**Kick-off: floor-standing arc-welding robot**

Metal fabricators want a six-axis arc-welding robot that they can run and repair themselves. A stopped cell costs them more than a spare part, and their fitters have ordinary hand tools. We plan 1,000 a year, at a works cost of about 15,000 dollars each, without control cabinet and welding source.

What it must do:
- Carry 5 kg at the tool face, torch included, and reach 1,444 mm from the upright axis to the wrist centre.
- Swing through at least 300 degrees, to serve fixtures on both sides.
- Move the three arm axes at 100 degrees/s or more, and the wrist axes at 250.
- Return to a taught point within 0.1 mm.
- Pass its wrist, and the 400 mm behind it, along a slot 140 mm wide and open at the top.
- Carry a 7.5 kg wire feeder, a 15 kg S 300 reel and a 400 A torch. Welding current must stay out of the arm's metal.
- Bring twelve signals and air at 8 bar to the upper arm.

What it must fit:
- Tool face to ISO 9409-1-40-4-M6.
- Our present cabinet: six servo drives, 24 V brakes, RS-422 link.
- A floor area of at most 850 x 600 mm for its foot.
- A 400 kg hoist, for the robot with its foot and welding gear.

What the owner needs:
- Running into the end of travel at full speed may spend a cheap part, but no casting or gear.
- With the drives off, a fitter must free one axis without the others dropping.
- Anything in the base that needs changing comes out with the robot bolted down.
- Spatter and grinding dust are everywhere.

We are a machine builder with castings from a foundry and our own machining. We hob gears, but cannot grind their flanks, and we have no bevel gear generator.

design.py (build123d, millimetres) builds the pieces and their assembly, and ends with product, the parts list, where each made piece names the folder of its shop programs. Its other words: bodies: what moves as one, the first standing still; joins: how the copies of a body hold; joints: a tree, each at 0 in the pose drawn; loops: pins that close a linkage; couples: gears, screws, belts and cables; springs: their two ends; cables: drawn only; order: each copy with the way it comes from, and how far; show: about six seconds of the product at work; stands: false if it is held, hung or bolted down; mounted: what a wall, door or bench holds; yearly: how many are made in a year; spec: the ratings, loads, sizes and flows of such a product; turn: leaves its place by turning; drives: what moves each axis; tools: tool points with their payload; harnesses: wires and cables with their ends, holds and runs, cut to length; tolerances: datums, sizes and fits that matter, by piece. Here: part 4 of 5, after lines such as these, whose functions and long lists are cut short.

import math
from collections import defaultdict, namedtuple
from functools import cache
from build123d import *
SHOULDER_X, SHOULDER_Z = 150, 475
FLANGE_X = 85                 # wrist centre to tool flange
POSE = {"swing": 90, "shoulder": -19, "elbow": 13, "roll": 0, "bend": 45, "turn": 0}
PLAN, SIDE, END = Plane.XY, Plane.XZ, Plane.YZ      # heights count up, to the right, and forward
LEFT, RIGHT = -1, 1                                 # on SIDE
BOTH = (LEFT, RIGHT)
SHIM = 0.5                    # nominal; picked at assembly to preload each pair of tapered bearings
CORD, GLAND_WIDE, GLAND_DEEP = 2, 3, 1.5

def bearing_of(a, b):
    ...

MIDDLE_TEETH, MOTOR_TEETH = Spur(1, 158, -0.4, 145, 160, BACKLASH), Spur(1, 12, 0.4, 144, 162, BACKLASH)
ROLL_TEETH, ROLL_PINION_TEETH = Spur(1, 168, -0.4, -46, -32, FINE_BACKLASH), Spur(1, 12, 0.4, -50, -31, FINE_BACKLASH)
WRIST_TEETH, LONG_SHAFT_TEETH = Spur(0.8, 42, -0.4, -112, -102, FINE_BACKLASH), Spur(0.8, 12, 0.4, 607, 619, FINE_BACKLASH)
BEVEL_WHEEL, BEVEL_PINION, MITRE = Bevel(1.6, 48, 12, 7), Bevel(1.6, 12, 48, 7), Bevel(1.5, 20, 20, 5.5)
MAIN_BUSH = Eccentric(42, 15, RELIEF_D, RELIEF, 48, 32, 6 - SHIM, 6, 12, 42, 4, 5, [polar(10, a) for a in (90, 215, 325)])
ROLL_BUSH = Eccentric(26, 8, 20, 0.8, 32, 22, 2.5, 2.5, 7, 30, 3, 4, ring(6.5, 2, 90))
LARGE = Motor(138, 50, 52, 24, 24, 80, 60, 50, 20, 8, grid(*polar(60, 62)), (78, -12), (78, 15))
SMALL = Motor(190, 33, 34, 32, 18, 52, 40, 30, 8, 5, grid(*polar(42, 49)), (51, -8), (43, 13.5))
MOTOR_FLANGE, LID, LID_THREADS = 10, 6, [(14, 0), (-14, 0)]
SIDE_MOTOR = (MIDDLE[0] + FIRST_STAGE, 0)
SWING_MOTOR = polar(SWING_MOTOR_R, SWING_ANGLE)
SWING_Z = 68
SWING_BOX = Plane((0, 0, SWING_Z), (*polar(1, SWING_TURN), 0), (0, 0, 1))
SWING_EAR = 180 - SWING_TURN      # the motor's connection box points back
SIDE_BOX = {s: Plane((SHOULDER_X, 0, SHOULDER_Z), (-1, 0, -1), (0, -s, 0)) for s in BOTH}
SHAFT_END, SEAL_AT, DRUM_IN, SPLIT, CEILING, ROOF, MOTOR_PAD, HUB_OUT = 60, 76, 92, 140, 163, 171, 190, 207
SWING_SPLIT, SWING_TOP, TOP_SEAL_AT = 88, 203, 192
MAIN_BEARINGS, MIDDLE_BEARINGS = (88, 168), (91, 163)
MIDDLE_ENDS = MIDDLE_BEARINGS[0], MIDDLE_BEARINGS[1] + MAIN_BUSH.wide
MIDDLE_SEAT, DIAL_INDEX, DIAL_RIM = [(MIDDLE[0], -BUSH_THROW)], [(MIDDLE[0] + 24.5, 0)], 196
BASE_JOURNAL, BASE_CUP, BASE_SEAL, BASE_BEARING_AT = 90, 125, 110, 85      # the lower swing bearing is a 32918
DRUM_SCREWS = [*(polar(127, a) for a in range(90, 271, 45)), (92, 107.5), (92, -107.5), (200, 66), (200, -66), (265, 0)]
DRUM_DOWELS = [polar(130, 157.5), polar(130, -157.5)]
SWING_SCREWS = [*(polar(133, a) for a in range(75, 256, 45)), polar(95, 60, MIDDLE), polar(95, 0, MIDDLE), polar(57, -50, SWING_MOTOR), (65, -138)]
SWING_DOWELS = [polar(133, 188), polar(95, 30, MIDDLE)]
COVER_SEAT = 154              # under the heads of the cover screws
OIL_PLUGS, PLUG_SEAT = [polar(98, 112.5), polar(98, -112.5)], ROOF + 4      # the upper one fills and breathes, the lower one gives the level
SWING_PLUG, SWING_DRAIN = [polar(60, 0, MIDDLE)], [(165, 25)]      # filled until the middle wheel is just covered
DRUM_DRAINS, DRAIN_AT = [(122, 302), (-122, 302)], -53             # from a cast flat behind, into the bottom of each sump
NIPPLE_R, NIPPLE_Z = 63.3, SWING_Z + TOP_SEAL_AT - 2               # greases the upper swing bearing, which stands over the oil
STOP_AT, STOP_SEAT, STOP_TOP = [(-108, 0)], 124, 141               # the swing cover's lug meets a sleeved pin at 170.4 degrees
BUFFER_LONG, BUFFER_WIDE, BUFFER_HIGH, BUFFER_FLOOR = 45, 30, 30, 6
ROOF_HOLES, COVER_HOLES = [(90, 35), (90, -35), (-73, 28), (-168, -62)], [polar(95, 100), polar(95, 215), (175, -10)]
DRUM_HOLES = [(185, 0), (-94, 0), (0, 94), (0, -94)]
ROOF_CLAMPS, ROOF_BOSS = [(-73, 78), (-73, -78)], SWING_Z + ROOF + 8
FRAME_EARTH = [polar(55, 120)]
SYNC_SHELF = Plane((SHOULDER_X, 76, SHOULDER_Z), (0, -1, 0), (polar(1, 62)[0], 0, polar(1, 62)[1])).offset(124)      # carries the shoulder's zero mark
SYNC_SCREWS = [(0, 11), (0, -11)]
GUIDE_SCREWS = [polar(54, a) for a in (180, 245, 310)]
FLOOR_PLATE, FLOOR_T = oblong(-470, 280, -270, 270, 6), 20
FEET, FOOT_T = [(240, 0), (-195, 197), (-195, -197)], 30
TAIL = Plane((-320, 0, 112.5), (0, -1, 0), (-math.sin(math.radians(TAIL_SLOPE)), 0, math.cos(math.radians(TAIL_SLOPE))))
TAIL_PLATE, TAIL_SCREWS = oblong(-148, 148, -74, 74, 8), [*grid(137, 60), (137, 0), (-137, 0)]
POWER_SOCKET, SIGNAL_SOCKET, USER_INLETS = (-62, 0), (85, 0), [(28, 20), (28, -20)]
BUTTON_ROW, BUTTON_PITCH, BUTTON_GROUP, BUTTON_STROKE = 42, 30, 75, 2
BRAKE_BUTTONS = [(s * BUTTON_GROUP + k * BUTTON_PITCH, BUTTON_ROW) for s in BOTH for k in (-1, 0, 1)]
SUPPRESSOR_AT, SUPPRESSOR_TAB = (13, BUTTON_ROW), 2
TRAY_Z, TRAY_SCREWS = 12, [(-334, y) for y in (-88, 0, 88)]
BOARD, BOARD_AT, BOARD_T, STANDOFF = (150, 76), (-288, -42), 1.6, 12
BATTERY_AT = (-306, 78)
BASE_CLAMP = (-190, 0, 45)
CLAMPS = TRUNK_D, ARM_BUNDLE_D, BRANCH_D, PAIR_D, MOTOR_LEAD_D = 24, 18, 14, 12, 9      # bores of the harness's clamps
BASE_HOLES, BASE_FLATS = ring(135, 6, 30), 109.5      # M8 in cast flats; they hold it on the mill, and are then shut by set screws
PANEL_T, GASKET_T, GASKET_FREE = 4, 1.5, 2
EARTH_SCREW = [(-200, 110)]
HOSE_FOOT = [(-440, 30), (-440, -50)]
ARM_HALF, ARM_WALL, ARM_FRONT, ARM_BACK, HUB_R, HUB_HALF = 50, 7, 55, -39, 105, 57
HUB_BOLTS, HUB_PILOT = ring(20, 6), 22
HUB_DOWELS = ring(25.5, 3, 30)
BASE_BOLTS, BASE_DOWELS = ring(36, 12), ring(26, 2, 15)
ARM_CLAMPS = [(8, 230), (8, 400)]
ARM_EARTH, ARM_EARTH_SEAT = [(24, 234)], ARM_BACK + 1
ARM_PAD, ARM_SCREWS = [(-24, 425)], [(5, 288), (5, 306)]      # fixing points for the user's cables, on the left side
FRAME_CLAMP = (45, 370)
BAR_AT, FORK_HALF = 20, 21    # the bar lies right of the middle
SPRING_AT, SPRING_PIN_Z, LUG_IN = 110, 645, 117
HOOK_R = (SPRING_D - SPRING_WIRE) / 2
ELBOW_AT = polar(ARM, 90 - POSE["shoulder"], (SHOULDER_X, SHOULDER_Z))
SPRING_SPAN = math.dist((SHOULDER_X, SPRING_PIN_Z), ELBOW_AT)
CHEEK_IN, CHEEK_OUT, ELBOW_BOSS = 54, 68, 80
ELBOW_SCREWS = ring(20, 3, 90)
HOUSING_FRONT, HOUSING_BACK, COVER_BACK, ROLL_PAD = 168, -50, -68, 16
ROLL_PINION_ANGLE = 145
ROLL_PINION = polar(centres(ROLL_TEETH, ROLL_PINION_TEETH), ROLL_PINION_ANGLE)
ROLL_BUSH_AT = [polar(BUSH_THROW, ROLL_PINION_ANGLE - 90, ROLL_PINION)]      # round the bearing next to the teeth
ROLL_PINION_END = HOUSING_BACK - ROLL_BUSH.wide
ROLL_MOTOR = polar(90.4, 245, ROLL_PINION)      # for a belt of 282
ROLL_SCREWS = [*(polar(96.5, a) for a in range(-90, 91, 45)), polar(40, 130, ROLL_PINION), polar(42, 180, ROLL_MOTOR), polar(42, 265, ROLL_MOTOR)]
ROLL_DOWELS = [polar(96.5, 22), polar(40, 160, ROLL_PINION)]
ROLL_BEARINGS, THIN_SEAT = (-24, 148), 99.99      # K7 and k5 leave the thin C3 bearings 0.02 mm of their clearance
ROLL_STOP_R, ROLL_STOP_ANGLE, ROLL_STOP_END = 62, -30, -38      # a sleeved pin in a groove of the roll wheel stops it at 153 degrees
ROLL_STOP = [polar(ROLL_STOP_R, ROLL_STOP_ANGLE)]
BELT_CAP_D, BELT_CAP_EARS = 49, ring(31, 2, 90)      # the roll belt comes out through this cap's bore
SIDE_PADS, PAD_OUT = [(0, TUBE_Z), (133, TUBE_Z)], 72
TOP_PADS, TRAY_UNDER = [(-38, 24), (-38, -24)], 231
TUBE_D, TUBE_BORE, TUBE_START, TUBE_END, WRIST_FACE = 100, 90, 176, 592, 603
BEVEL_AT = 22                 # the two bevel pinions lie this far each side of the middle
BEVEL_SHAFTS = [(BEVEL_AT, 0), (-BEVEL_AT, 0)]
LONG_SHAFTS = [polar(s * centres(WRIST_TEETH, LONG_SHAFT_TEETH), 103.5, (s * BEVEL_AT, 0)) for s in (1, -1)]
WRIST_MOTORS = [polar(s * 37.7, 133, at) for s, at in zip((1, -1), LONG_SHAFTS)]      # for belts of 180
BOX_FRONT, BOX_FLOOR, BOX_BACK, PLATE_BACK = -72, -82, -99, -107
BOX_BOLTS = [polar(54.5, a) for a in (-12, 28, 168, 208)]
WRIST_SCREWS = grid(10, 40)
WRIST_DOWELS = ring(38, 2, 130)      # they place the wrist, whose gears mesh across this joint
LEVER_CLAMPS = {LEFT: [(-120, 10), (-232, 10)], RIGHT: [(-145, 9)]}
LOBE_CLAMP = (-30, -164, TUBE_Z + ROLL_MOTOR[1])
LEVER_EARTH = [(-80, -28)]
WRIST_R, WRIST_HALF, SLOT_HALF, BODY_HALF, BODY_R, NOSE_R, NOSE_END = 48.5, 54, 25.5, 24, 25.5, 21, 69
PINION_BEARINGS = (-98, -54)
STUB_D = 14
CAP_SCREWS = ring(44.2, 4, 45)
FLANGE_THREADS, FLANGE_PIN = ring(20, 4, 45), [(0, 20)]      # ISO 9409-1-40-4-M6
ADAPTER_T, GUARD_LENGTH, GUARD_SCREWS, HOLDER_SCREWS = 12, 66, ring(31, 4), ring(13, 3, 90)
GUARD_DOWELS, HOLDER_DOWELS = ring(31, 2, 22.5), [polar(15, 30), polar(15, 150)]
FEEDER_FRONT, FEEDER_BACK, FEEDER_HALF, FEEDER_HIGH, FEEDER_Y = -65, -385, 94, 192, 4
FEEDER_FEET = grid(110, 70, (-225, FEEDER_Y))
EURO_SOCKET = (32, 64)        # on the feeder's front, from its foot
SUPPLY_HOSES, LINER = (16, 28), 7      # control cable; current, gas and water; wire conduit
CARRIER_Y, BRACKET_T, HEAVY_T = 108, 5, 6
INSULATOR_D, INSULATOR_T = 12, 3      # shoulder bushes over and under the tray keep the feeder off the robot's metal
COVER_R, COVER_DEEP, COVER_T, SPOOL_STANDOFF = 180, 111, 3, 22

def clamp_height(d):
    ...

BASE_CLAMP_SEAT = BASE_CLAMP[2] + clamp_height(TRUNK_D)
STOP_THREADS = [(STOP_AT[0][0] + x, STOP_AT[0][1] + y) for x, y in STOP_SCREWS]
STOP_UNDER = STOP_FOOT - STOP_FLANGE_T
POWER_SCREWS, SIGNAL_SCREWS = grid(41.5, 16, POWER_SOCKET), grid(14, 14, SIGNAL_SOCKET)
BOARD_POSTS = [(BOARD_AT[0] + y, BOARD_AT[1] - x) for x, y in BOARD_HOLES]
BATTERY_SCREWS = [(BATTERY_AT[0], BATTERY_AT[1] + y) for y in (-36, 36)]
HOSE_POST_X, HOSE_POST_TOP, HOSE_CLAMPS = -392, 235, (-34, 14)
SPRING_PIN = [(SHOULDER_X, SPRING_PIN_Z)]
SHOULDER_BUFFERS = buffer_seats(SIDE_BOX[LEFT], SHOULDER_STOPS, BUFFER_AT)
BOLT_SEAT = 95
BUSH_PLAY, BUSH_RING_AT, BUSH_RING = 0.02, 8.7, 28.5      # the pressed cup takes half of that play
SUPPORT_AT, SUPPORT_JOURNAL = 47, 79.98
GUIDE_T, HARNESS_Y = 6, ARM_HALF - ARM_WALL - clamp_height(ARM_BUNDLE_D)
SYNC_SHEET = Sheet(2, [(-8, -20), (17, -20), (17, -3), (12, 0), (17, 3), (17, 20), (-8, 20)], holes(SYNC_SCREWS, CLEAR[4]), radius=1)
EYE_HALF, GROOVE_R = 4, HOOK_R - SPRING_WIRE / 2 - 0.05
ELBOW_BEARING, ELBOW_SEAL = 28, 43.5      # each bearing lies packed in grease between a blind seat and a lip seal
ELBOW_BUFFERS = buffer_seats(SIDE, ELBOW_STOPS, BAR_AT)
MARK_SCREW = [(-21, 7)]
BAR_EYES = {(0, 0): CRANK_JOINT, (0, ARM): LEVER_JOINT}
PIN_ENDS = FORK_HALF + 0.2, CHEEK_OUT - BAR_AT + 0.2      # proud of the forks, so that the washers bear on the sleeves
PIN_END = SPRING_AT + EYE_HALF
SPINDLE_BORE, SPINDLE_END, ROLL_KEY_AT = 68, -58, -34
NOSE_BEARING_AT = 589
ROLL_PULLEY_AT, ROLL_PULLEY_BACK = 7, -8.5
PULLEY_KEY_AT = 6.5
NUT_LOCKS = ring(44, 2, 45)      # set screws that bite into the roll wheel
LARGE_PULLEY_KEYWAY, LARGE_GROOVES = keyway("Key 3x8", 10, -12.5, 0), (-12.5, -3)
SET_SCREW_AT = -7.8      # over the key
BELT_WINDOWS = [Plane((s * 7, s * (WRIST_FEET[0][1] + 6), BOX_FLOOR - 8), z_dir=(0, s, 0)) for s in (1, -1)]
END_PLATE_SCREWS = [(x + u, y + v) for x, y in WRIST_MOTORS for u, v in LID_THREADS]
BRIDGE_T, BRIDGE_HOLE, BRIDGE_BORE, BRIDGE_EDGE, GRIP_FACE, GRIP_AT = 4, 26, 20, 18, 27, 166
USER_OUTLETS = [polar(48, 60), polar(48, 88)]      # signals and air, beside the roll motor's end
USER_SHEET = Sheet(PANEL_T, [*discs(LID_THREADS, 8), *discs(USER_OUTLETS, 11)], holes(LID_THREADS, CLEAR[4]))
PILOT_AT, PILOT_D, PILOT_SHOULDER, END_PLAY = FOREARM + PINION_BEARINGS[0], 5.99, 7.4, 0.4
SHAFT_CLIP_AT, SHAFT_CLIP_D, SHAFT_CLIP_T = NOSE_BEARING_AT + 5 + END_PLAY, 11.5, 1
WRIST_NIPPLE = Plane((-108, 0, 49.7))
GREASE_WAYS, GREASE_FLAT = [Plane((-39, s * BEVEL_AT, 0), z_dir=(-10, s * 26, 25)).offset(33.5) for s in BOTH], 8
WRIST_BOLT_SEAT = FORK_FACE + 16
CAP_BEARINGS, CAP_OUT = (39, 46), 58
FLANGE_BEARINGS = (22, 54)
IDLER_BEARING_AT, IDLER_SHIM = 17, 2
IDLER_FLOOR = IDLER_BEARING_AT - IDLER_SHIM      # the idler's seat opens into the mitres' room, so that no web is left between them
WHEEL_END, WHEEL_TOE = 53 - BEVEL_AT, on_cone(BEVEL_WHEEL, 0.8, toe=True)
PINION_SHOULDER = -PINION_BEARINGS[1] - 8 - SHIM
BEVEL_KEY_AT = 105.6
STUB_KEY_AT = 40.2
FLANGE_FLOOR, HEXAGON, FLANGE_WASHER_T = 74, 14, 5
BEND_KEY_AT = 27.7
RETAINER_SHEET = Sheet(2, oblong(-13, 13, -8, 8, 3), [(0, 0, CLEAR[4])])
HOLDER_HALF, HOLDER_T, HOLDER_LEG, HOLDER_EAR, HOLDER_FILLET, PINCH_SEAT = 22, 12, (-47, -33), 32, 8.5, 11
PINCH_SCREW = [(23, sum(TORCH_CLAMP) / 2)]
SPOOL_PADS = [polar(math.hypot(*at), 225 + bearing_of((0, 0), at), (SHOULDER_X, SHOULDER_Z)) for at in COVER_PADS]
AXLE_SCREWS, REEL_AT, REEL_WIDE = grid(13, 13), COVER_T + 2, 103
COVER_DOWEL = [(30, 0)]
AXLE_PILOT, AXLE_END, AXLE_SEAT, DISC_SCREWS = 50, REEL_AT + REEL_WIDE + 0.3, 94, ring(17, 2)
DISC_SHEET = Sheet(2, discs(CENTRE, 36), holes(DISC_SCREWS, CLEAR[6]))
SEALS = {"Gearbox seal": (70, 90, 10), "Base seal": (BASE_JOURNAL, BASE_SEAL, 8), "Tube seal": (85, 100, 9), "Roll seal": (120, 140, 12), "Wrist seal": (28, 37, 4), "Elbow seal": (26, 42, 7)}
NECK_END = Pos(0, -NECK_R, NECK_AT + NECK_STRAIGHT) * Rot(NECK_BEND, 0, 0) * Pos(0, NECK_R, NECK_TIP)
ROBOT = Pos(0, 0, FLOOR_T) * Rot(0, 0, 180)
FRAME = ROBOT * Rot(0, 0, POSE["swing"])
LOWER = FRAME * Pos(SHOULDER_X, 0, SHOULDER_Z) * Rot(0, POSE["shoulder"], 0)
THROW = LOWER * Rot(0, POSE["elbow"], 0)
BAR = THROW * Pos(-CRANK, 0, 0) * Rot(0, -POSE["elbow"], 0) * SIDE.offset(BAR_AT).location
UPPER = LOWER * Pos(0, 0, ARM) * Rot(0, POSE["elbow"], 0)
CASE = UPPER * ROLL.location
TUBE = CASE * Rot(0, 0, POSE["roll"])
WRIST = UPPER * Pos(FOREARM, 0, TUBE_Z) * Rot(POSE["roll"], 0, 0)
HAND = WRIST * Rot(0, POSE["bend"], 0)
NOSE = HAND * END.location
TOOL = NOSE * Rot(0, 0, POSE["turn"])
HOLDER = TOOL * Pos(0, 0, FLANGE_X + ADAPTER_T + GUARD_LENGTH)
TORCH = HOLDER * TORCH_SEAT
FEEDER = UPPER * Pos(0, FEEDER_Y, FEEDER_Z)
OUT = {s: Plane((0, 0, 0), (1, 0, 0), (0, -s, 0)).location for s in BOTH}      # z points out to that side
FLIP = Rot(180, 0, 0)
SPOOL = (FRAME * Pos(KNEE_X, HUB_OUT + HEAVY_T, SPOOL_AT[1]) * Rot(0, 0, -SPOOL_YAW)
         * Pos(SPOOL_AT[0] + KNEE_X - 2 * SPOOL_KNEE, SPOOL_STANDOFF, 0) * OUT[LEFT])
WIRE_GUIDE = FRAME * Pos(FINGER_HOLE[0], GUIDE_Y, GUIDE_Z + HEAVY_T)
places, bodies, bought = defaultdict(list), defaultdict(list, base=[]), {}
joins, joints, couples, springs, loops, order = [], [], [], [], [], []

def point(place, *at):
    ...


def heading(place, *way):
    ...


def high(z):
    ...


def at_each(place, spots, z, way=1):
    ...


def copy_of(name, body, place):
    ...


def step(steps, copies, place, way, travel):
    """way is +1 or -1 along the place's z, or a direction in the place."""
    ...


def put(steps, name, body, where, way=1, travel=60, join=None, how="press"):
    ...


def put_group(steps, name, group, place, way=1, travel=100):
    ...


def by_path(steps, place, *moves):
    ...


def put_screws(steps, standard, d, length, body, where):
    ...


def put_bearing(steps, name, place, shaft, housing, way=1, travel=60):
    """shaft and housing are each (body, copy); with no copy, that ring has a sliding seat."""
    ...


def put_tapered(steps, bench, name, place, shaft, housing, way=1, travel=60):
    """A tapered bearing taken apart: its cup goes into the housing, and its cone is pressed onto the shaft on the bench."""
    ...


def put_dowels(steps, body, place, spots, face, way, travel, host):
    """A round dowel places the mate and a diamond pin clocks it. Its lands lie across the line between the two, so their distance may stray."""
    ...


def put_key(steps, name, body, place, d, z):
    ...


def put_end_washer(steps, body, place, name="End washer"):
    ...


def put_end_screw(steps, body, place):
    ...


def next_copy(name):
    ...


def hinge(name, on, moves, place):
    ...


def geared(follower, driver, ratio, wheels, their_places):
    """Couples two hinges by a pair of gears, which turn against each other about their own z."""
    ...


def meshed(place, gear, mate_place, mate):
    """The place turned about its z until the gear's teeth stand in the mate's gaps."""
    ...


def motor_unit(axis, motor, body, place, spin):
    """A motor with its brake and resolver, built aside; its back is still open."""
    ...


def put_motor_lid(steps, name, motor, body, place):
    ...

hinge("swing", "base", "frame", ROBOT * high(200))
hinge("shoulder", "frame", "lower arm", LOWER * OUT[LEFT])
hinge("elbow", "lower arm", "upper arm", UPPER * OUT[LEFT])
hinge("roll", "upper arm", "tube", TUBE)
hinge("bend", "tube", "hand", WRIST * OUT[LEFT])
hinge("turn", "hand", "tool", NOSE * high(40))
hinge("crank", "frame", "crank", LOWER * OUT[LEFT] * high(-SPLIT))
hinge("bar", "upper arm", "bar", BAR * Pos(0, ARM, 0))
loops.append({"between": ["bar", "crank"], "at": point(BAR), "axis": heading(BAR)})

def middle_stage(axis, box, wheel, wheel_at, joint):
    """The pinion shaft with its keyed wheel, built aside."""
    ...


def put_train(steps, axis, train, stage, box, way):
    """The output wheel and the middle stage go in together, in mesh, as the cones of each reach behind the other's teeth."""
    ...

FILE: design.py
def bush_at(plane, spot, z, way):
    """The place of an eccentric bush whose stub points up (1) or down (-1) from z."""
    return plane * Pos(*spot, z) * Rot(0, 90 - 90 * way, 0)


def put_dial(steps, name, bush, length, body, place):
    put(steps, name, body, place * high(bush.seat), 1, 12)
    put_screws(steps, "ISO10642", bush.screw, length, body, at_each(place, bush.screws, bush.seat + bush.dial_t - 0.02 * bush.screw))


def put_bush(steps, box, way, greased=False):
    place, group = bush_at(box, MIDDLE_SEAT[0], MIDDLE_ENDS[way > 0], way), []
    bush, mouth = put(group, "Eccentric bush", "frame", place), place * high(MAIN_BUSH.seat - 0.5)
    put(group, "Middle shim", "frame", place * high(MAIN_BUSH.back), 1, 20)
    put(group, "Bush O-ring", "frame", place * high(BUSH_RING_AT), 1, 20)
    if greased:
        put(group, "Grease nipple", "frame", mouth, 1, 15)
    else:
        put_screws(group, "ISO4026", 6, 8, "frame", mouth)
    put_group(steps, bush.lower(), group, place, -1, 120)
    put_dial(steps, "Bush dial", MAIN_BUSH, 12, "frame", place)
    return "frame", bush


def put_main_motor(steps, axis, box, at, angle, middle, middle_at):
    place = box * Pos(*at, MOTOR_PAD) * Rot(0, 0, angle)
    spin = meshed(box * Pos(*at), MOTOR_TEETH, middle_at, MIDDLE_TEETH)
    group, rotor = motor_unit(axis, LARGE, "frame", place, spin * high(MOTOR_PAD))
    pinion = put(group, "Motor pinion", f"{axis} rotor", spin, -1, 30, rotor)      # the shaft's back end stands on an anvil
    put_screws(group, "ISO4762", 4, 50, f"{axis} rotor", spin * high(MOTOR_TEETH.z0) * FLIP)
    put_motor_lid(group, "Large motor lid", LARGE, "frame", place)
    put(steps, "Motor O-ring", "frame", place * high(-GLAND_DEEP / 2), 1, 20)
    put_group(steps, f"{axis} motor", group, place, 1, 60)
    put_screws(steps, "ISO4762", 8, 20, "frame", at_each(place, LARGE.feet, MOTOR_FLANGE))
    geared(f"{axis} rotor", f"{axis} middle", MIDDLE_TEETH.teeth / MOTOR_TEETH.teeth, [pinion, middle], [spin, middle_at])


def build_foot():
    """The frame lies upside down for the swing gears; the base is then bolted to their wheel."""
    steps, box, case = [], FRAME * SWING_BOX.location, ("frame", "Frame-1")
    wheel_at, wheel = ROBOT * high(SWING_Z), ("base", "Base wheel-1")
    put(steps, "Frame", "frame", FRAME)
    put_screws(steps, "ISO4026", 6, 8, "frame", at_each(FRAME, ROOF_HOLES, SWING_Z + ROOF))
    for s in BOTH:
        put_screws(steps, "ISO4026", 6, 8, "frame", at_each(FRAME * SIDE_BOX[LEFT].location, DRUM_HOLES, s * (DRUM_IN + 8), s))
    put(steps, "Taper plug", "frame", at_each(FRAME * END.location, DRUM_DRAINS, DRAIN_AT, -1), 1, 20)
    put(steps, "Grease nipple", "frame", FRAME * END.location * Pos(0, NIPPLE_Z, NIPPLE_R), 1, 15)
    inner_bushes.update({s: put_bush(steps, FRAME * SIDE_BOX[s].location, -1) for s in BOTH})
    put(steps, "Gearbox seal", "frame", box * high(TOP_SEAL_AT + 10) * FLIP, -1, 30, "Frame-1")
    train = []
    put(train, "Base wheel", "base", wheel_at)
    put_tapered(steps, train, "Main bearing", box * high(MAIN_BEARINGS[1]), wheel, case, -1, 120)
    stage, shaft, middle, middle_at = middle_stage("swing", box, wheel[1], wheel_at, "swing")
    couples[-1]["ratio"] *= -1      # the pinion walks round a wheel that stands
    bush = put_bush(steps, box, 1, greased=True)
    put_tapered(steps, stage, "Taper bearing", middle_at * high(MIDDLE_BEARINGS[1]), shaft, bush, -1, 120)
    put_dowels(steps, "frame", box, SWING_DOWELS, SWING_SPLIT, -1, 20, "Frame-1")
    group = []
    cover = "frame", put(group, "Swing cover", "frame", box)
    put_screws(group, "ISO4026", 6, 8, "frame", at_each(box, COVER_HOLES, SEAL_AT - 1, -1))
    put(group, "Taper plug", "frame", at_each(box, SWING_DRAIN, SEAL_AT - 4, -1), 1, 20)
    put(group, "Base seal", "frame", box * high(SEAL_AT - 1), -1, 30, cover[1])
    put(group, "Swing O-ring", "frame", box * high(SWING_SPLIT - GLAND_DEEP / 2), 1, 30)
    put(group, "Base shim", "frame", box * high(BASE_BEARING_AT - SHIM), 1, 30)
    bush = put_bush(group, box, -1)
    put_tapered(group, train, "Base bearing", box * high(BASE_BEARING_AT), wheel, cover)
    put_tapered(group, stage, "Taper bearing", middle_at * high(MIDDLE_BEARINGS[0]), shaft, bush)
    put_train(steps, "swing", train, stage, box, -1)
    put_group(steps, "swing cover", group, box, -1, 80)
    put_screws(steps, "ISO4762", 8, 30, "frame", at_each(box, SWING_SCREWS, SEAL_AT, -1))
    put(steps, "Base pin", "base", at_each(wheel_at, BASE_DOWELS, SHAFT_END - 8), -1, 20)      # m6 in H7, captive between two blind holes
    group = []
    put(group, "Base", "base", ROBOT)
    put_screws(group, "ISO4026", 8, 8, "base", at_each(ROBOT, BASE_HOLES, BASE_FLATS))
    put(group, "Earth screw", "base", at_each(ROBOT, EARTH_SCREW, BASE_CLAMP_SEAT - 0.8, -1), 1, 20)      # over the earth lead's ring
    put(group, "Swing stop pin", "base", at_each(ROBOT, STOP_AT, 0), -1, 150)
    put_screws(group, "ISO4762", 8, 30, "base", at_each(ROBOT, STOP_THREADS, STOP_UNDER, -1))
    put(group, "Swing stop sleeve", "base", at_each(ROBOT, STOP_AT, STOP_SEAT), 1, 30, "Swing stop pin-1")
    put_group(steps, "base casting", group, ROBOT, -1, 150)
    put_screws(steps, "ISO4762", 10, 50, "base", at_each(ROBOT, BASE_BOLTS, 100, -1))
    holds["base"] = put_clamp(steps, TRUNK_D, "base", ROBOT, BASE_CLAMP, (0, 0, 1), (1, 0, 0))
    group, tray = [], ROBOT * high(TRAY_Z)
    put(group, "Board tray", "base", tray)
    put(group, "Standoff", "base", at_each(tray, BOARD_POSTS, 0), -1, 20, "Board tray-1")
    put(group, "Measurement board", "base", tray * Pos(*BOARD_AT, STANDOFF) * Rot(0, 0, -90))
    put_screws(group, "ISO7380", 3, 8, "base", at_each(tray, BOARD_POSTS, STANDOFF + BOARD_T))
    put(group, "Battery", "base", tray * Pos(*BATTERY_AT, PANEL_T) * Rot(0, 0, 90))
    put_screws(group, "ISO4762", 4, 8, "base", at_each(tray, BATTERY_SCREWS, PANEL_T + 4))
    put_group(steps, "measurement unit", group, ROBOT, -1, 60)
    by_path(steps, ROBOT, (0, 0, 62), tuple(TAIL.z_dir * 120))
    put_screws(steps, "ISO7380", 5, 12, "base", at_each(tray, TRAY_SCREWS, PANEL_T))
    for name, d, at, s in zip(("left roof", "right roof"), (PAIR_D, MOTOR_LEAD_D), ROOF_CLAMPS, BOTH):
        holds[name] = put_clamp(steps, d, "frame", FRAME, (*at, ROOF_BOSS + clamp_height(d)), (0, 0, -1), (0, -s, 0))
    put_main_motor(steps, "swing", box, SWING_MOTOR, SWING_EAR, middle, middle_at)
    put(steps, "Breather", "frame", at_each(box, SWING_PLUG, PLUG_SEAT), 1, 20)
    guide = FRAME * high(SWING_Z + SWING_TOP)
    put(steps, "Harness guide", "frame", guide, 1, 400)
    put_screws(steps, "ISO4762", 5, 14, "frame", at_each(guide, GUIDE_SCREWS, GUIDE_T))
    put(steps, "Earth screw", "frame", at_each(guide, FRAME_EARTH, 0.8), 1, 20)
    put(steps, "Large bush", "frame", guide, 1, 30, "Harness guide-1", "snap")
    return steps


def put_side_gearbox(s, axis, body, link, joint):
    box, case, wheel_at = FRAME * SIDE_BOX[s].location, ("frame", "Frame-1"), link * OUT[s]
    train, group = [], []
    wheel, cover = (body, put(train, "Shoulder wheel", body, wheel_at)), ("frame", put(group, "Gear cover", "frame", box))
    put(train, "Hub pin", body, at_each(wheel_at, HUB_DOWELS, SHAFT_END - 10), -1, 20, wheel[1])      # m6 in H7
    put(order, "Gearbox seal", "frame", box * high(SEAL_AT + 0.5), 1, 80, case[1])
    put_tapered(order, train, "Main bearing", box * high(MAIN_BEARINGS[0]), wheel, case)
    stage, shaft, middle, middle_at = middle_stage(axis, box, wheel[1], wheel_at, joint)
    put_tapered(order, stage, "Taper bearing", middle_at * high(MIDDLE_BEARINGS[0]), shaft, inner_bushes[s])
    put_dowels(order, "frame", box, DRUM_DOWELS, SPLIT, 1, 60, case[1])
    put(group, "Drum O-ring", "frame", box * high(SPLIT + GLAND_DEEP / 2), -1, 20)
    put(group, "Main shim", "frame", box * high(MAIN_BEARINGS[1] + 20), -1)
    put_tapered(group, train, "Main bearing", box * high(MAIN_BEARINGS[1]), wheel, cover, -1)
    put_tapered(group, stage, "Taper bearing", middle_at * high(MIDDLE_BEARINGS[1]), shaft, put_bush(group, box, 1), -1)
    put_train(order, axis, train, stage, box, 1)
    put_screws(order, "ISO4762", 10, 50, body, at_each(wheel_at, HUB_BOLTS, BOLT_SEAT))
    put(order, "Sealing cap", body, wheel_at * high(MAIN_BEARINGS[1] + 9), 1, 30, wheel[1])
    put_group(order, f"{axis} cover", group, box, 1, 70)
    put_screws(order, "ISO4762", 8, 30, "frame", at_each(box, DRUM_SCREWS, COVER_SEAT))
    for name, place in zip(("Oil plug", "Breather"), at_each(box, OIL_PLUGS[::s], PLUG_SEAT)):
        put(order, name, "frame", place)
    put_main_motor(order, axis, box, SIDE_MOTOR, 0, middle, middle_at)


def put_clamp(steps, d, body, link, at, stud, along):
    """A clamp with its bore at a point of a link; stud is the way its stud points."""
    place = link * Plane(at, along, Vector(stud) * -1).location
    return {"by": put(steps, f"Cable clamp {d}", body, place, 1, 15), "at": point(place), "along": heading(place, 1, 0, 0)}


def put_buffer(steps, body, place, travel):
    put(steps, "Buffer", body, place, 1, travel)
    put_screws(steps, "ISO4762", 6, 16, body, place * high(BUFFER_FLOOR))
    steps[-1]["travel"] = travel + BUFFER_HIGH


holds, inner_bushes = {}, {}
put_group(order, "foot", build_foot(), ROBOT)      # on an open stand, until the harness is in
holds["frame"] = put_clamp(order, ARM_BUNDLE_D, "frame", FRAME, (FRAME_CLAMP[0], HARNESS_Y, FRAME_CLAMP[1]), (0, 1, 0), (0.5, 0, 1))
for plane in SHOULDER_BUFFERS:
    put_buffer(order, "frame", FRAME * plane.location, 15)
put(order, "Sync plate", "frame", FRAME * SYNC_SHELF.location, 1, 30)
put_screws(order, "ISO7380", 4, 8, "frame", at_each(FRAME * SYNC_SHELF.location, SYNC_SCREWS, SYNC_SHEET.t))

# ---------------------------------------------------------------- lower arm and crank
arm_steps = []
put(arm_steps, "Lower arm", "lower arm", LOWER)
for name, (x, z) in zip(("arm2", "arm1"), ARM_CLAMPS[::-1]):
    holds[name] = put_clamp(arm_steps, ARM_BUNDLE_D, "lower arm", LOWER, (x, HARNESS_Y, z), (0, 1, 0), (0, 0, 1))
    by_path(arm_steps, LOWER, (0, -20, 0), (0, 0, 180 - z), (-100, 0, 0))
for plane in ELBOW_BUFFERS:
    put_buffer(arm_steps, "lower arm", LOWER * plane.location, 150)
put(arm_steps, "Earth screw", "lower arm", at_each(LOWER * END.location, ARM_EARTH, ARM_EARTH_SEAT - 0.8, -1), 1, 20)
put_screws(arm_steps, "ISO4026", 6, 8, "lower arm", at_each(LOWER * SIDE.location, ARM_PAD, LEFT * (ARM_HALF + 1.5), LEFT))
put_screws(arm_steps, "ISO7380", 4, 8, "lower arm", at_each(LOWER * SIDE.location, ARM_SCREWS, LEFT * ARM_HALF, LEFT))
put_screws(arm_steps, "ISO7380", 6, 12, "lower arm", at_each(LOWER * END.location, MARK_SCREW, HUB_R + 3))
put(arm_steps, "Crank", "crank", THROW)
by_path(arm_steps, THROW, (0, 20, 0), (-170, 0, 0))
put_bearing(arm_steps, "Thin bearing", LOWER * OUT[RIGHT] * high(SUPPORT_AT), ("frame", None), ("lower arm", "Lower arm-1"))
put_group(order, "lower arm", arm_steps, FRAME, (1, 0, 0.25), 300)
order[-1]["turn"] = {"at": point(LOWER), "axis": heading(LOWER, 0, 1, 0), "angle": 45}
put(order, "Bearing carrier", "frame", FRAME * SIDE_BOX[RIGHT].location, 1, 110, "Frame-1")
put_side_gearbox(LEFT, "shoulder", "lower arm", LOWER, "shoulder")
put_side_gearbox(RIGHT, "elbow", "crank", THROW, "crank")


# ---------------------------------------------------------------- wrist
BEND_WHEEL = HAND * Plane.ZX.location
IDLER = meshed(HAND * OUT[RIGHT], MITRE, TOOL, MITRE)
TRAINS = {}      # axis: places of its bevel wheel, bevel pinion and long shaft
for axis, hub, spot, shaft in zip(("bend", "turn"), (BEND_WHEEL, IDLER), BEVEL_SHAFTS, LONG_SHAFTS):
    pinion_at = meshed(WRIST * END.location * Pos(*spot) * FLIP, BEVEL_PINION, hub * high(BEVEL_AT), BEVEL_WHEEL)
    TRAINS[axis] = hub * high(BEVEL_AT), pinion_at, meshed(TUBE * Pos(*shaft), LONG_SHAFT_TEETH, pinion_at * FLIP, WRIST_TEETH)

def build_wrist():
    steps, fork, body = [], ("tube", "Wrist fork-1"), ("hand", "Centre body-1")
    # The idler's mitre rides in the centre body and its keyed wheel in the fork, so bending the wrist turns the last motor too.
    hinge("idler", "hand", "idler", IDLER * high(BODY_HALF - 3))
    hinge("idler wheel", "tube", "idler wheel", IDLER * high(CAP_BEARINGS[1]))
    loops.append({"between": ["idler wheel", "idler"], "at": point(IDLER, 8, 0, STUB_KEY_AT), "axis": heading(IDLER)})
    geared("idler", "turn", 1, ["Idler mitre-1", "Flange mitre-1"], [IDLER, TOOL])
    put(steps, "Wrist fork", "tube", WRIST)
    for axis, (*_, place) in TRAINS.items():
        put_bearing(steps, "Pilot bearing", place * high(PILOT_AT), (f"{axis} shaft", None), fork, -1, 40)
    for k, (axis, (wheel_at, place, _)) in enumerate(TRAINS.items()):
        group, name = [], f"{axis} pinion"
        pinion = name, put(group, "Bevel pinion", name, place)
        put(group, "Pinion shim", name, place * high(PINION_SHOULDER), 1, 80)
        put_bearing(group, "Shaft bearing", place * FLIP * high(PINION_BEARINGS[1]), pinion, fork, -1, 80)
        put(group, "Pinion sleeve", name, place * FLIP, -1, 80)
        put(group, "Pinion spacer", "tube", place * FLIP, -1, 80)
        put_bearing(group, "Shaft bearing", place * FLIP * high(PINION_BEARINGS[0]), pinion, fork, -1, 40)
        put_group(steps, name, group, place, 1, 100)
        hinge(name, "tube", name, place * high(70))
        geared(name, ("bend", "idler wheel")[k], BEVEL_WHEEL.teeth / BEVEL_PINION.teeth, [pinion[1], f"Bevel wheel-{k + 1}"], [place, wheel_at])
    retainer = WRIST * END.location * high(PINION_BEARINGS[0]) * FLIP
    put(steps, "Bearing retainer", "tube", retainer)
    put_screws(steps, "ISO7380", 4, 8, "tube", retainer * high(RETAINER_SHEET.t))
    for k, (axis, (_, place, _)) in enumerate(TRAINS.items(), 1):
        put_key(steps, "Key 3x12", f"{axis} pinion", place, 10, BEVEL_KEY_AT)
        by_path(steps, place, (2, 0, 0), (0, 0, 30))
        put(steps, "Wrist gear", f"{axis} pinion", place * FLIP, -1, 30, f"Bevel pinion-{k}")      # warmed, and drawn home by its screw
        put_end_screw(steps, f"{axis} pinion", place * high(-WRIST_TEETH.z0))
    put(steps, "Centre body", "hand", HAND, (1, 0, 0), 100)
    group = []
    put(group, "Bend shaft", "hand", BEND_WHEEL, join=body[1])
    put_key(group, "Key 5x50", "hand", BEND_WHEEL, STUB_D, BEND_KEY_AT)
    put_group(steps, "bend shaft", group, BEND_WHEEL, -1, 120)
    group = []
    mitre = "tool", put(group, "Flange mitre", "tool", TOOL)
    put(group, "Mitre shim", "tool", TOOL * high(FLANGE_BEARINGS[0] - SHIM))
    put_bearing(group, "Flange bearing", NOSE * high(FLANGE_BEARINGS[0]), mitre, body)
    put(group, "Flange sleeve", "tool", TOOL)
    put(group, "Flange spacer", "hand", NOSE)
    put_bearing(group, "Flange bearing", NOSE * high(FLANGE_BEARINGS[1]), mitre, body)
    put_group(steps, "flange shaft", group, NOSE, 1, 70)
    put(steps, "Circlip 35", "hand", NOSE * high(FLANGE_BEARINGS[1] + 10), 1, 20, body[1], "snap")
    put(steps, "Tool flange", "tool", TOOL, 1, 20, mitre[1])
    put(steps, "Flange washer", "tool", TOOL * high(FLANGE_FLOOR), 1, 20)
    put_screws(steps, "ISO10642", 8, 20, "tool", TOOL * high(FLANGE_FLOOR + FLANGE_WASHER_T - 0.08))
    put(steps, "Idler shim", "hand", IDLER * high(IDLER_FLOOR))      # lies behind the flange mitre's teeth, so it goes in after them
    group = []
    mitre = "idler", put(group, "Idler mitre", "idler", IDLER)
    put_bearing(group, "Wrist bearing", IDLER * high(IDLER_BEARING_AT), mitre, ("hand", None))      # slides onto its shim; those in the caps place the wheels
    put_key(group, "Key 5x25", "idler", IDLER, STUB_D, STUB_KEY_AT)
    put_group(steps, "idler", group, IDLER, 1, 60)
    for s, name, shaft, hub, seat_on in ((LEFT, "hand", "hand", BEND_WHEEL, "Bend shaft-1"), (RIGHT, "idler wheel", "idler", IDLER, None)):
        side, group = WRIST * OUT[s], []
        put(steps, "Wrist seal", "tube", side * high(SLOT_HALF - 1), 1, 40, fork[1])
        put(steps, "Hub shim", shaft, hub * high(BODY_HALF), 1, 40)
        wheel = name, put(steps, "Bevel wheel", name, hub * high(BEVEL_AT), 1, 40, seat_on)
        cap = "tube", put(group, "Wrist cap", "tube", side)
        put(group, "Wrist shim", "tube", side * high(BEVEL_AT + WHEEL_END), -1, 20)
        for z in CAP_BEARINGS[::-1]:
            put_bearing(group, "Wrist bearing", side * high(z), wheel, cap, -1, 20)
        put_group(steps, f"{name} cap", group, side, 1, 30)
        put_screws(steps, "ISO10642", 3, 12, "tube", at_each(side, CAP_SCREWS, CAP_OUT - 0.06))
        put_end_washer(steps, shaft, hub * high(BEVEL_AT + WHEEL_END))
    put(steps, "Grease nipple", "tube", WRIST * WRIST_NIPPLE.location, 1, 15)
    for plane in GREASE_WAYS:
        put_screws(steps, "ISO4026", 6, 8, "tube", WRIST * plane.location)
    return steps


# ---------------------------------------------------------------- upper arm
def put_belt(steps, axis, name, body, plane, shaft, motor, pulley):
    belt = put(steps, name, body, plane * Pos(*shaft) * Rot(0, 0, bearing_of(shaft, motor)), -1, 60)
    return {"follows": f"{axis} rotor", "drive": f"{axis} shaft", "between": [pulley], "belt": belt}


def put_wrist_motor(steps, axis, body, place, couple):
    group, _ = motor_unit(axis, SMALL, body, place, place)
    put_motor_lid(group, "Small motor lid", SMALL, body, place)
    put_key(group, "Key 3x8", f"{axis} rotor", place, SMALL.shaft, SET_SCREW_AT)
    couple["between"].insert(0, put(group, "Small pulley", f"{axis} rotor", place, -1, 30))
    put_screws(group, "ISO4026", 3, 5, f"{axis} rotor", place * Pos(10.2, 0, SET_SCREW_AT) * END.location)
    put_group(steps, f"{axis} motor", group, place, 1, 200)
    put(steps, "Washer M4", body, at_each(place, SMALL.feet, MOTOR_FLANGE), 1, 20)
    put_screws(steps, "ISO4762", 4, 18, body, at_each(place, SMALL.feet, MOTOR_FLANGE + 0.8))
    couples.append(couple)


def put_user_ports(steps, body, plate, spots):
    for name, place in zip(("User socket", "Air union"), at_each(plate, spots, PANEL_T)):
        put(steps, name, body, place, 1, 20)


def build_upper_arm():
    steps, group, housing, spindle = [], [], ("upper arm", "Elbow housing-1"), ("tube", "Tube spindle-1")
    wrist = build_wrist()
    put(steps, "Elbow housing", "upper arm", UPPER)
    put_bearing(steps, "Thin bearing", CASE * high(ROLL_BEARINGS[1]), spindle, housing)
    put(steps, "Tube seal", "upper arm", CASE * high(HOUSING_FRONT) * FLIP, -1, 20, housing[1])
    tube = put(group, "Forearm tube", "tube", TUBE)
    put(group, "Tube spindle", "tube", TUBE, -1, 20, tube, "weld")      # two girth welds, TIG
    put(group, "Tube nose", "tube", TUBE, 1, 20, tube, "weld")
    put_group(steps, "tube", group, TUBE, 1, 240)
    put(steps, "Roll sleeve", "tube", TUBE, -1, 220)
    put_bearing(steps, "Thin bearing", CASE * high(ROLL_BEARINGS[0]), spindle, housing, -1)
    pin = put(steps, "Roll stop pin", "upper arm", at_each(CASE, ROLL_STOP, ROLL_STOP_END), -1, 40, housing[1])
    put(steps, "Roll stop sleeve", "upper arm", at_each(CASE, ROLL_STOP, ROLL_STOP_END), -1, 40, pin)

    pinion_at, pinion, group = meshed(CASE * Pos(*ROLL_PINION), ROLL_PINION_TEETH, TUBE, ROLL_TEETH), ("roll shaft", "Roll pinion-1"), []
    belt = put_belt(steps, "roll", "Long belt", "upper arm", CASE * high(ROLL_PULLEY_AT), ROLL_PINION, ROLL_MOTOR, next_copy("Large pulley"))
    put(group, "Roll pinion", "roll shaft", pinion_at)
    put_key(group, "Key 3x8", "roll shaft", pinion_at, 10, ROLL_PULLEY_BACK + PULLEY_KEY_AT)
    put(group, "Large pulley", "roll shaft", pinion_at * high(ROLL_PULLEY_BACK) * FLIP, -1, 30)
    put(group, "Pulley spacer", "roll shaft", pinion_at, 1, 30)
    put_bearing(group, "Shaft bearing", pinion_at * high(ROLL_PULLEY_AT), pinion, ("upper arm", None), 1, 30)
    put_group(steps, "roll pinion", group, CASE, -1, 80)
    hinge("roll shaft", "upper arm", "roll shaft", pinion_at * high(-20))
    geared("roll shaft", "roll", ROLL_TEETH.teeth / ROLL_PINION_TEETH.teeth, [pinion[1], "Roll wheel-1"], [pinion_at, TUBE])
    put_wrist_motor(steps, "roll", "upper arm", ROLL_MOTOR_AT, belt)
    put(steps, "User plate", "upper arm", USER_PLATE, 1, 20)
    put_screws(steps, "ISO4762", 4, 10, "upper arm", at_each(USER_PLATE, LID_THREADS, USER_SHEET.t))
    put_user_ports(steps, "upper arm", USER_PLATE, USER_OUTLETS)
    put_key(steps, "Key 8x14", "tube", TUBE, 80, ROLL_KEY_AT)
    by_path(steps, TUBE, (4, 0, 0), (0, 0, -40))
    put(steps, "Roll wheel", "tube", TUBE, -1, 50, spindle[1])
    nut = TUBE * high(ROLL_TEETH.z0) * FLIP
    put(steps, "Lock nut", "tube", nut, 1, 40)
    put_screws(steps, "ISO4026", 4, 8, "tube", at_each(nut, NUT_LOCKS, 8))
    put_dowels(steps, "upper arm", CASE, ROLL_DOWELS, HOUSING_BACK, -1, 20, housing[1])
    group = []
    cover = "upper arm", put(group, "Roll cover", "upper arm", CASE)
    setting = bush_at(CASE * Pos(*ROLL_BUSH_AT[0]) * Rot(0, 0, ROLL_PINION_ANGLE), (0, 0), ROLL_PINION_END, -1)
    bush = "upper arm", put(group, "Roll bush", "upper arm", setting, -1, 30)
    put_dial(group, "Roll dial", ROLL_BUSH, 8, "upper arm", setting)
    put_bearing(group, "Shaft bearing", pinion_at * high(ROLL_PINION_END), pinion, bush)
    put(group, "Roll seal", "upper arm", CASE * high(COVER_BACK), -1, 20, cover[1])
    put_group(steps, "roll cover", group, CASE, -1, 40)
    put_screws(steps, "ISO4762", 5, 18, "upper arm", at_each(CASE, ROLL_SCREWS, HOUSING_BACK - 10, -1))
    cap = CASE * Pos(*ROLL_PINION) * Rot(0, 0, ROLL_PINION_ANGLE)
    put(steps, "Belt cap", "upper arm", cap, 1, 30)      # until now a mandrel in its bore has centred and backed the pinion
    put_screws(steps, "ISO4762", 4, 10, "upper arm", at_each(cap, BELT_CAP_EARS, ROLL_PAD + 4))

    box = "tube", put(steps, "Belt box", "tube", TUBE, -1, 20)
    belts = []
    for k, (axis, (_, bevel_at, place)) in enumerate(TRAINS.items()):
        name = f"{axis} shaft"
        shaft = name, next_copy("Wrist shaft")
        put_bearing(steps, "Shaft bearing", place * high(BOX_FLOOR), shaft, box, -1, 40)
        put_bearing(steps, "Nose bearing", place * high(NOSE_BEARING_AT), (name, None), ("tube", "Tube nose-1"), 1, 40)
        put(steps, "Wrist shaft", name, place, 1, 720)
        put(steps, "Circlip 12", name, place * high(SHAFT_CLIP_AT), 1, 40, shaft[1], "snap")
        put_key(steps, "Key 3x8", name, place, 10, BOX_FLOOR - PULLEY_KEY_AT)
        by_path(steps, place, (3, 0, 0), (0, 0, -30))
        pulley = put(steps, "Large pulley", name, place * high(BOX_FLOOR), -1, 30)
        put_end_screw(steps, name, place * high(BOX_FLOOR + LARGE_GROOVES[0]) * FLIP)
        belts.append(put_belt(steps, axis, "Short belt", "tube", TUBE * high(BOX_FLOOR), LONG_SHAFTS[k], WRIST_MOTORS[k], pulley))
        hinge(name, "tube", name, place * high(260))
        geared(name, f"{axis} pinion", WRIST_TEETH.teeth / LONG_SHAFT_TEETH.teeth, [shaft[1], f"Wrist gear-{k + 1}"], [place, bevel_at * FLIP])
    put(steps, "Motor plate", "tube", TUBE, -1, 20)
    put_screws(steps, "ISO4762", 5, 45, "tube", at_each(TUBE, BOX_BOLTS, PLATE_BACK, -1))
    for k, axis in enumerate(TRAINS):
        put_wrist_motor(steps, axis, "tube", TUBE * Pos(*WRIST_MOTORS[k], PLATE_BACK) * Rot(0, 0, 180 * k) * FLIP, belts[k])
    for plane in BELT_WINDOWS:
        put(steps, "Taper plug", "tube", TUBE * plane.location, 1, 15)
    group = []
    put(group, "Cable bridge", "tube", BRIDGE)
    holds["grip"] = put_clamp(group, PAIR_D, "tube", BRIDGE, (GRIP_FACE - clamp_height(PAIR_D), 0, GRIP_AT), (1, 0, 0), (0, 0, 1))
    put_group(steps, "cable bridge", group, BRIDGE, -1, 120)
    put(steps, "Wide washer M4", "tube", at_each(BRIDGE, END_PLATE_SCREWS, 0, -1), 1, 20)
    put_screws(steps, "ISO4762", 4, 10, "tube", at_each(BRIDGE, END_PLATE_SCREWS, -1, -1))
    put(steps, "Small bush", "tube", BRIDGE * high(BRIDGE_T) * FLIP, 1, 20, "Cable bridge-1", "snap")
    put(steps, "Dowel", "tube", at_each(TUBE, WRIST_DOWELS, WRIST_FACE - 8), 1, 20, "Tube nose-1")
    put_group(steps, "wrist", wrist, TUBE, 1, 40)
    for pair in (WRIST_SCREWS[:2], WRIST_SCREWS[2:]):
        put_screws(steps, "ISO4762", 6, 25, "tube", at_each(WRIST * END.location, pair, WRIST_BOLT_SEAT))
        by_path(steps, WRIST, (90, 0, 0), (0, 0, pair[0][1]))
    for k, (x, z) in enumerate(LEVER_CLAMPS[LEFT]):
        holds[f"lever{k + 1}"] = put_clamp(steps, ARM_BUNDLE_D, "upper arm", UPPER, (x, CHEEK_IN - clamp_height(ARM_BUNDLE_D), z), (0, 1, 0), (-1, 0, 0))
    (x, z), = LEVER_CLAMPS[RIGHT]
    holds["side"] = put_clamp(steps, BRANCH_D, "upper arm", UPPER, (x, 1 - CHEEK_OUT - clamp_height(BRANCH_D), z), (0, 1, 0), (1, 0, 0))
    put(steps, "Earth screw", "upper arm", at_each(UPPER * SIDE.location, LEVER_EARTH, CHEEK_OUT - 1.5 + 0.8), 1, 20)
    holds["lobe"] = put_clamp(steps, BRANCH_D, "upper arm", UPPER * Pos(*LOBE_CLAMP), (0, -clamp_height(BRANCH_D), 0), (0, 1, 0), (1, 0, 0.5))
    return steps


ROLL_MOTOR_AT = CASE * Pos(*ROLL_MOTOR, ROLL_PAD) * Rot(0, 0, 90)
USER_PLATE = ROLL_MOTOR_AT * high(SMALL.length + LID)
BRIDGE = TUBE * high(PLATE_BACK - SMALL.length - LID - BRIDGE_T)
for k, s in enumerate(BOTH):
    put_bearing(order, "Taper bearing", UPPER * OUT[s] * high(ELBOW_BEARING), ("upper arm", f"Elbow pin-{k + 1}"), ("lower arm", "Lower arm-1"))
    put(order, "Elbow shim", "upper arm", UPPER * OUT[s] * high(ELBOW_SEAL - SHIM))
    put(order, "Elbow seal", "lower arm", UPPER * OUT[s] * high(ELBOW_SEAL + SEALS["Elbow seal"][2]) * FLIP, -1, 20, "Lower arm-1")
put_group(order, "upper arm", build_upper_arm(), UPPER, 1, 120)
for s in BOTH:
    place = UPPER * OUT[s] * Rot(0, 0, 180 * (s == LEFT))
    put(order, "Elbow pin", "upper arm", place)
    put_screws(order, "ISO10642", 5, 16, "upper arm", at_each(place, ELBOW_SCREWS, ELBOW_BOSS + 4.9))

# ---------------------------------------------------------------- parallel bar and springs
bar_steps, BAR_ENDS = [], (("crank", "Crank", "Crank-1"), ("upper arm", "Lever", "Elbow housing-1"))
put(bar_steps, "Parallel bar", "bar", BAR)
for (eye, joint), (body, name, _), bearing in zip(BAR_EYES.items(), BAR_ENDS, ("Bar bearing", "Lever bearing")):
    put_bearing(bar_steps, bearing, BAR * Pos(*eye), (body, f"{name} pin-1"), ("bar", "Parallel bar-1"))
    put(bar_steps, f"Circlip {joint.outside}", "bar", BAR * Pos(*eye, joint.wide / 2), 1, 20, "Parallel bar-1", "snap")
put_group(order, "parallel bar", bar_steps, UPPER, (-1, 0, 0), 100)
for eye, (body, name, fork), end in zip(BAR_EYES, BAR_ENDS, PIN_ENDS):
    pin = put(order, f"{name} pin", body, BAR * Pos(*eye), join=fork)      # chilled to go in
    by_path(order, FRAME, (0, 2 * (end + BAR_AT), 0), (-150, 0, -60 if eye[1] else 60))
    joins.append([put(order, f"{name} sleeve", body, BAR * Pos(*eye), 1, end, fork), pin, "press"])
    put_end_washer(order, body, BAR * Pos(*eye, end), "Lever washer" if name == "Lever" else "End washer")

SPRING_LEAN = 90 - bearing_of(SPRING_PIN[0], ELBOW_AT)
for s, side in zip(BOTH, ("left", "right")):
    lug = FRAME * Pos(SHOULDER_X, 0, SPRING_PIN_Z) * OUT[s] * Rot(0, 0, 180 * (s == LEFT))
    foot = FRAME * Pos(SHOULDER_X, -s * SPRING_AT, SPRING_PIN_Z) * Rot(0, SPRING_LEAN, 0)
    group, hooks = [], []
    coil = put(group, "Balance spring", "frame", foot * high(-HOOK_R))
    for name, z, pin in (("foot", 0, ("frame", next_copy("Spring pin"))), ("head", SPRING_SPAN, ("upper arm", f"Elbow pin-{BOTH.index(s) + 1}"))):
        body, eye = f"{side} spring {name}", foot * high(z) * OUT[s]
        thimble = body, put(group, "Spring thimble", body, eye * FLIP, 1, 30)
        put_bearing(group, "Spring bearing", eye * high(-EYE_HALF), pin, thimble, 1, 30)
        put(group, "Spring thimble", body, eye, 1, 30, bodies[body][-1])
        if name == "foot":
            put(group, "Spring spacer", "frame", eye, 1, 30)
        hinge(body, pin[0], body, eye)
        hooks.append([body, point(eye)])
    springs.append({"copy": coil, "from": hooks[0], "to": hooks[1]})
    put_group(order, f"{side} spring", group, FRAME)
    by_path(order, FRAME, (0, -s * 80, 0))
    order[-1]["turn"] = {"at": point(UPPER), "axis": heading(UPPER, 0, 1, 0), "angle": -12}
    put(order, "Washer M8", "upper arm", UPPER * OUT[s] * high(PIN_END), 1, 30)
    put_screws(order, "ISO4762", 8, 16, "upper arm", UPPER * OUT[s] * high(PIN_END + 1.6))
    put(order, "Spring pin", "frame", lug, -1, 42)
    put(order, "Lifting eye", "frame", lug * high(SPLIT), 1, 30)
    put_screws(order, "ISO4762", 8, 16, "frame", lug * high(SPLIT + HEAVY_T))

# ---------------------------------------------------------------- connector plate
plate_steps, PLATE = [], ROBOT * TAIL.location
put(plate_steps, "Connector plate", "base", PLATE)
put(plate_steps, "Power socket", "base", PLATE * Pos(*POWER_SOCKET, PANEL_T))
put(plate_steps, "Signal socket", "base", PLATE * Pos(*SIGNAL_SOCKET, PANEL_T))
put_screws(plate_steps, "ISO4762", 4, 8, "base", at_each(PLATE, POWER_SCREWS + SIGNAL_SCREWS, PANEL_T + 4))
put_user_ports(plate_steps, "base", PLATE, USER_INLETS)
BUTTONS = dict(zip(POSE, at_each(PLATE, BRAKE_BUTTONS, PANEL_T)))
for axis, place in BUTTONS.items():
    step(plate_steps, [copy_of("Brake button", "base", place), copy_of("Brake button cap", f"{axis} brake button", place)], place, 1, 30)
    joints.append({"name": f"{axis} brake release", "type": "slide", "on": "base", "moves": f"{axis} brake button", "at": point(place), "axis": heading(place, 0, 0, -1), "range": [0, BUTTON_STROKE]})
SUPPRESSOR = PLATE * Pos(*SUPPRESSOR_AT) * FLIP
put(plate_steps, "Brake suppressor", "base", SUPPRESSOR, 1, 20)
put_screws(plate_steps, "ISO7380", 4, 6, "base", SUPPRESSOR * high(SUPPRESSOR_TAB))
put(order, "Connector gasket", "base", PLATE * high(-(GASKET_T + GASKET_FREE) / 2), 1, 20)      # squeezed by a quarter
put_group(order, "connector plate", plate_steps, PLATE, 1, 40)
put_screws(order, "ISO7380", 5, 12, "base", at_each(PLATE, TAIL_SCREWS, PANEL_T))
put(order, "Floor plate", "base", ROBOT * high(-FLOOR_T), -1)
for x, y in FEET:
    way_in = (0, 0, 56), (0, y, 0) if y else (x, 0, 0)
    put(order, "Washer M16", "base", ROBOT * Pos(x, y, FOOT_T))
    by_path(order, ROBOT, *way_in)
    put_screws(order, "ISO4017", 16, 50, "base", ROBOT * Pos(x, y, FOOT_T + 3))
    by_path(order, ROBOT, *way_in)

# ---------------------------------------------------------------- welding equipment
put(order, "Hose post", "base", ROBOT, 1, 60)
put_screws(order, "ISO4762", 8, 20, "base", at_each(ROBOT, HOSE_FOOT, HEAVY_T))
for y, d in zip(HOSE_CLAMPS, SUPPLY_HOSES):
    holds[f"post{d}"] = put_clamp(order, d, "base", ROBOT, (HOSE_POST_X - HEAVY_T - clamp_height(d), y, HOSE_POST_TOP - 20), (1, 0, 0), (0, 1, -1))

feeder_steps = []
put(feeder_steps, "Feeder carrier", "upper arm", UPPER * SIDE.offset(-CARRIER_Y - BRACKET_T).location)
put(feeder_steps, "Feeder insulator", "upper arm", at_each(UPPER, FEEDER_FEET, TRAY_UNDER + BRACKET_T), 1, 20)
put(feeder_steps, "Wire feeder", "upper arm", FEEDER)
put(feeder_steps, "Feeder insulator", "upper arm", at_each(UPPER, FEEDER_FEET, TRAY_UNDER, -1), 1, 20)
put(feeder_steps, "Washer M8", "upper arm", at_each(UPPER, FEEDER_FEET, TRAY_UNDER - INSULATOR_T, -1), 1, 20)
put_screws(feeder_steps, "ISO7380", 8, 25, "upper arm", at_each(UPPER, FEEDER_FEET, TRAY_UNDER - INSULATOR_T - 1.6, -1))
put_group(order, "feeder", feeder_steps, UPPER, 1, 200)
put_screws(order, "ISO4762", 8, 16, "upper arm", at_each(UPPER, TOP_PADS, TRAY_UNDER + BRACKET_T))
pads = [UPPER * Pos(x, 0, z) * OUT[LEFT] for x, z in SIDE_PADS]
put(order, "Carrier spacer", "upper arm", pads, (0, -1, 0), 80)
put_screws(order, "ISO4762", 8, 50, "upper arm", [pad * high(CARRIER_Y + BRACKET_T) for pad in pads])
EURO = FEEDER * END.location * Pos(*EURO_SOCKET, FEEDER_FRONT)
put(order, "Euro plug", "upper arm", EURO, 1, 30)

spool_steps = []
put(spool_steps, "Spool bracket", "frame", FRAME * SIDE.offset(-HUB_OUT - HEAVY_T).location)
put(spool_steps, "Spool block", "frame", SPOOL)
put(spool_steps, "Dowel", "frame", at_each(SPOOL, COVER_DOWEL, COVER_T - 16), 1, 20, "Spool block-1")
put_screws(spool_steps, "ISO4762", 8, 20, "frame", at_each(SPOOL, AXLE_SCREWS, -SPOOL_STANDOFF - HEAVY_T, -1))
put_group(order, "spool holder", spool_steps, FRAME, (0, 1, 0), 150)
put_screws(order, "ISO7380", 8, 16, "frame", at_each(FRAME * SIDE.location, SPOOL_PADS, -HUB_OUT - HEAVY_T, -1))
put(order, "Spool cover", "frame", SPOOL, 1, 120)
put(order, "Spool axle", "frame", SPOOL, 1, 120)
put_screws(order, "ISO4762", 10, 110, "frame", SPOOL * high(AXLE_SEAT))
put(order, "Wire reel", "reel", SPOOL * high(REEL_AT), 1, 120)
put(order, "Reel disc", "frame", SPOOL * high(AXLE_END), 1, 30)
put_screws(order, "ISO7380", 6, 12, "frame", at_each(SPOOL, DISC_SCREWS, AXLE_END + DISC_SHEET.t))
put(order, "Spool lid", "frame", SPOOL, 1, 40, "Spool cover-1", "snap")
hinge("reel", "frame", "reel", SPOOL * high(REEL_WIDE / 2))
put(order, "Thin nut M12", "frame", WIRE_GUIDE * high(-HEAVY_T - 6), (0, 1, 0), 60)
put(order, "Wire guide", "frame", WIRE_GUIDE, 1, 90)

put(order, "Dowel", "tool", at_each(TOOL, FLANGE_PIN, FLANGE_X - 8), 1, 20, "Tool flange-1")
put(order, "Torch adapter", "tool", TOOL * high(FLANGE_X), 1, 20)
put(order, "Washer M6", "tool", at_each(TOOL, FLANGE_THREADS, FLANGE_X + 4), 1, 20)
put_screws(order, "ISO7380", 6, 12, "tool", at_each(TOOL, FLANGE_THREADS, FLANGE_X + 5.6))
put_dowels(order, "tool", TOOL, GUARD_DOWELS, FLANGE_X + ADAPTER_T, 1, 20, "Torch adapter-1")
put(order, "Collision guard", "tool", TOOL * high(FLANGE_X + ADAPTER_T), 1, 20)
put_screws(order, "ISO4762", 5, 20, "tool", at_each(TOOL, GUARD_SCREWS, FLANGE_X + ADAPTER_T + 10))
put_dowels(order, "tool", HOLDER, HOLDER_DOWELS, 0, 1, 20, "Collision guard-1")
step(order, [copy_of("Torch holder", "tool", TORCH * END.location)], HOLDER, 1, 20)
put_screws(order, "ISO4762", 6, 25, "tool", at_each(HOLDER, HOLDER_SCREWS, HOLDER_T))
put(order, "Torch body", "tool", TORCH, -1, 50, "Torch holder-1", "clamp")
put_screws(order, "ISO4762", 6, 25, "tool", at_each(TORCH * END.location, PINCH_SCREW, PINCH_SEAT))
step(order, [copy_of(name, "tool", TORCH) for name in ("Torch neck", "Torch nut")], TORCH, 1, 40)

put(order, "Contact tip", "tool", TORCH * NECK_END, 1, 20)
put(order, "Gas nozzle", "tool", TORCH * NECK_END, 1, 80)


# ================================================================ wiring
# Drives, fuses, brake contactor and the two-channel stop circuit are in the control cabinet; either stop channel cuts the drives and drops the brakes.
#   Motor phases   six drives, 230 V; 3.5 A (7 A peak) on axes 1-3, 1 A at most on axes 4-6      power socket -> 630 V power plug of each motor, pins 1-3, leading earth on 4
#   Earth          from the cabinet, 2.5 mm2                                                     power socket -> earth screws of base, frame, lower arm and elbow housing, and each motor
#   Brakes         24 V from the brake contactor, 0.6 A and 0.3 A each                           power socket -> each axis's button at rest -> its varistor, and power plug pins 5, 6
#   Brake release  24 V from the cabinet's key switch, 2.7 A at most                             power socket -> an axis's button while it is held -> that brake alone
#   Brake check    the cabinet cuts both brake supplies if a button sticks                       power socket -> the six buttons' second poles in series, shut at rest -> power socket
#   Board supply   24 V, 0.1 A, with the RS-422 link                                             signal socket -> board J7
#   Backup         3.6 V battery: pulses the resolvers and counts their turns, 1.1 mA            battery -> board J8
#   Resolvers      excited at 3 V and read in pairs by the board, as are the PTC sensors         board J1-J6 -> signal plug of each motor; the screens end on the board's ground
#   User lines     12 signals of 50 V 0.25 A, and air at 8 bar                                   connector plate -> user plate on the upper arm
#   Torch guard    its switch opens the cabinet's stop circuit, 24 V 0.1 A                       guard -> lead to the torch -> torch hose -> feeder -> control cable
#   Welding        400 A, gas, water and the feeder's 42 V, from the welding source              hoses outside the arm -> feeder -> torch
RESOLVER_CORES = [("EXC", "red"), ("GND", "black"), ("SIN{n}+", "yellow"), ("SIN{n}-", "blue"), ("COS{n}+", "green"), ("COS{n}-", "grey"),
                  ("PTC{n}", "white"), ("PTC{next}", "brown"), ("GND", "clear")]      # four twisted pairs, and the screen's drain wire
RESOLVER_QUADS = [(1, 2, 7, 8), (3, 4, 5, 6, 9)]      # two thin screened cables to each motor, which bear 625 degrees of twist a metre
LINK_CORES = [("+24V", "red"), ("GND", "blue"), ("TX+", "white"), ("TX-", "brown"), ("RX+", "green"), ("RX-", "yellow")]
POWER_CORES = [("U{n}", "black"), ("V{n}", "brown"), ("W{n}", "grey"), ("PE", "green-yellow"), ("BRAKE{n}+", "red"), ("BRAKE-", "blue")]
BUTTON_TAGS = [(-4, 2.5), (0, 2.5), (4, 2.5), (-4, -2.5), (0, -2.5)]      # the brake's pole: break, common, make; the check's pole: break, common
USER_COLOURS = "white brown green yellow grey pink blue red black violet orange turquoise".split()


def resolver_net(net, n):
    """The six PTC sensors lie in one chain that ends on ground."""
    return net.format(n=n, next=n + 1).replace("PTC7", "GND")
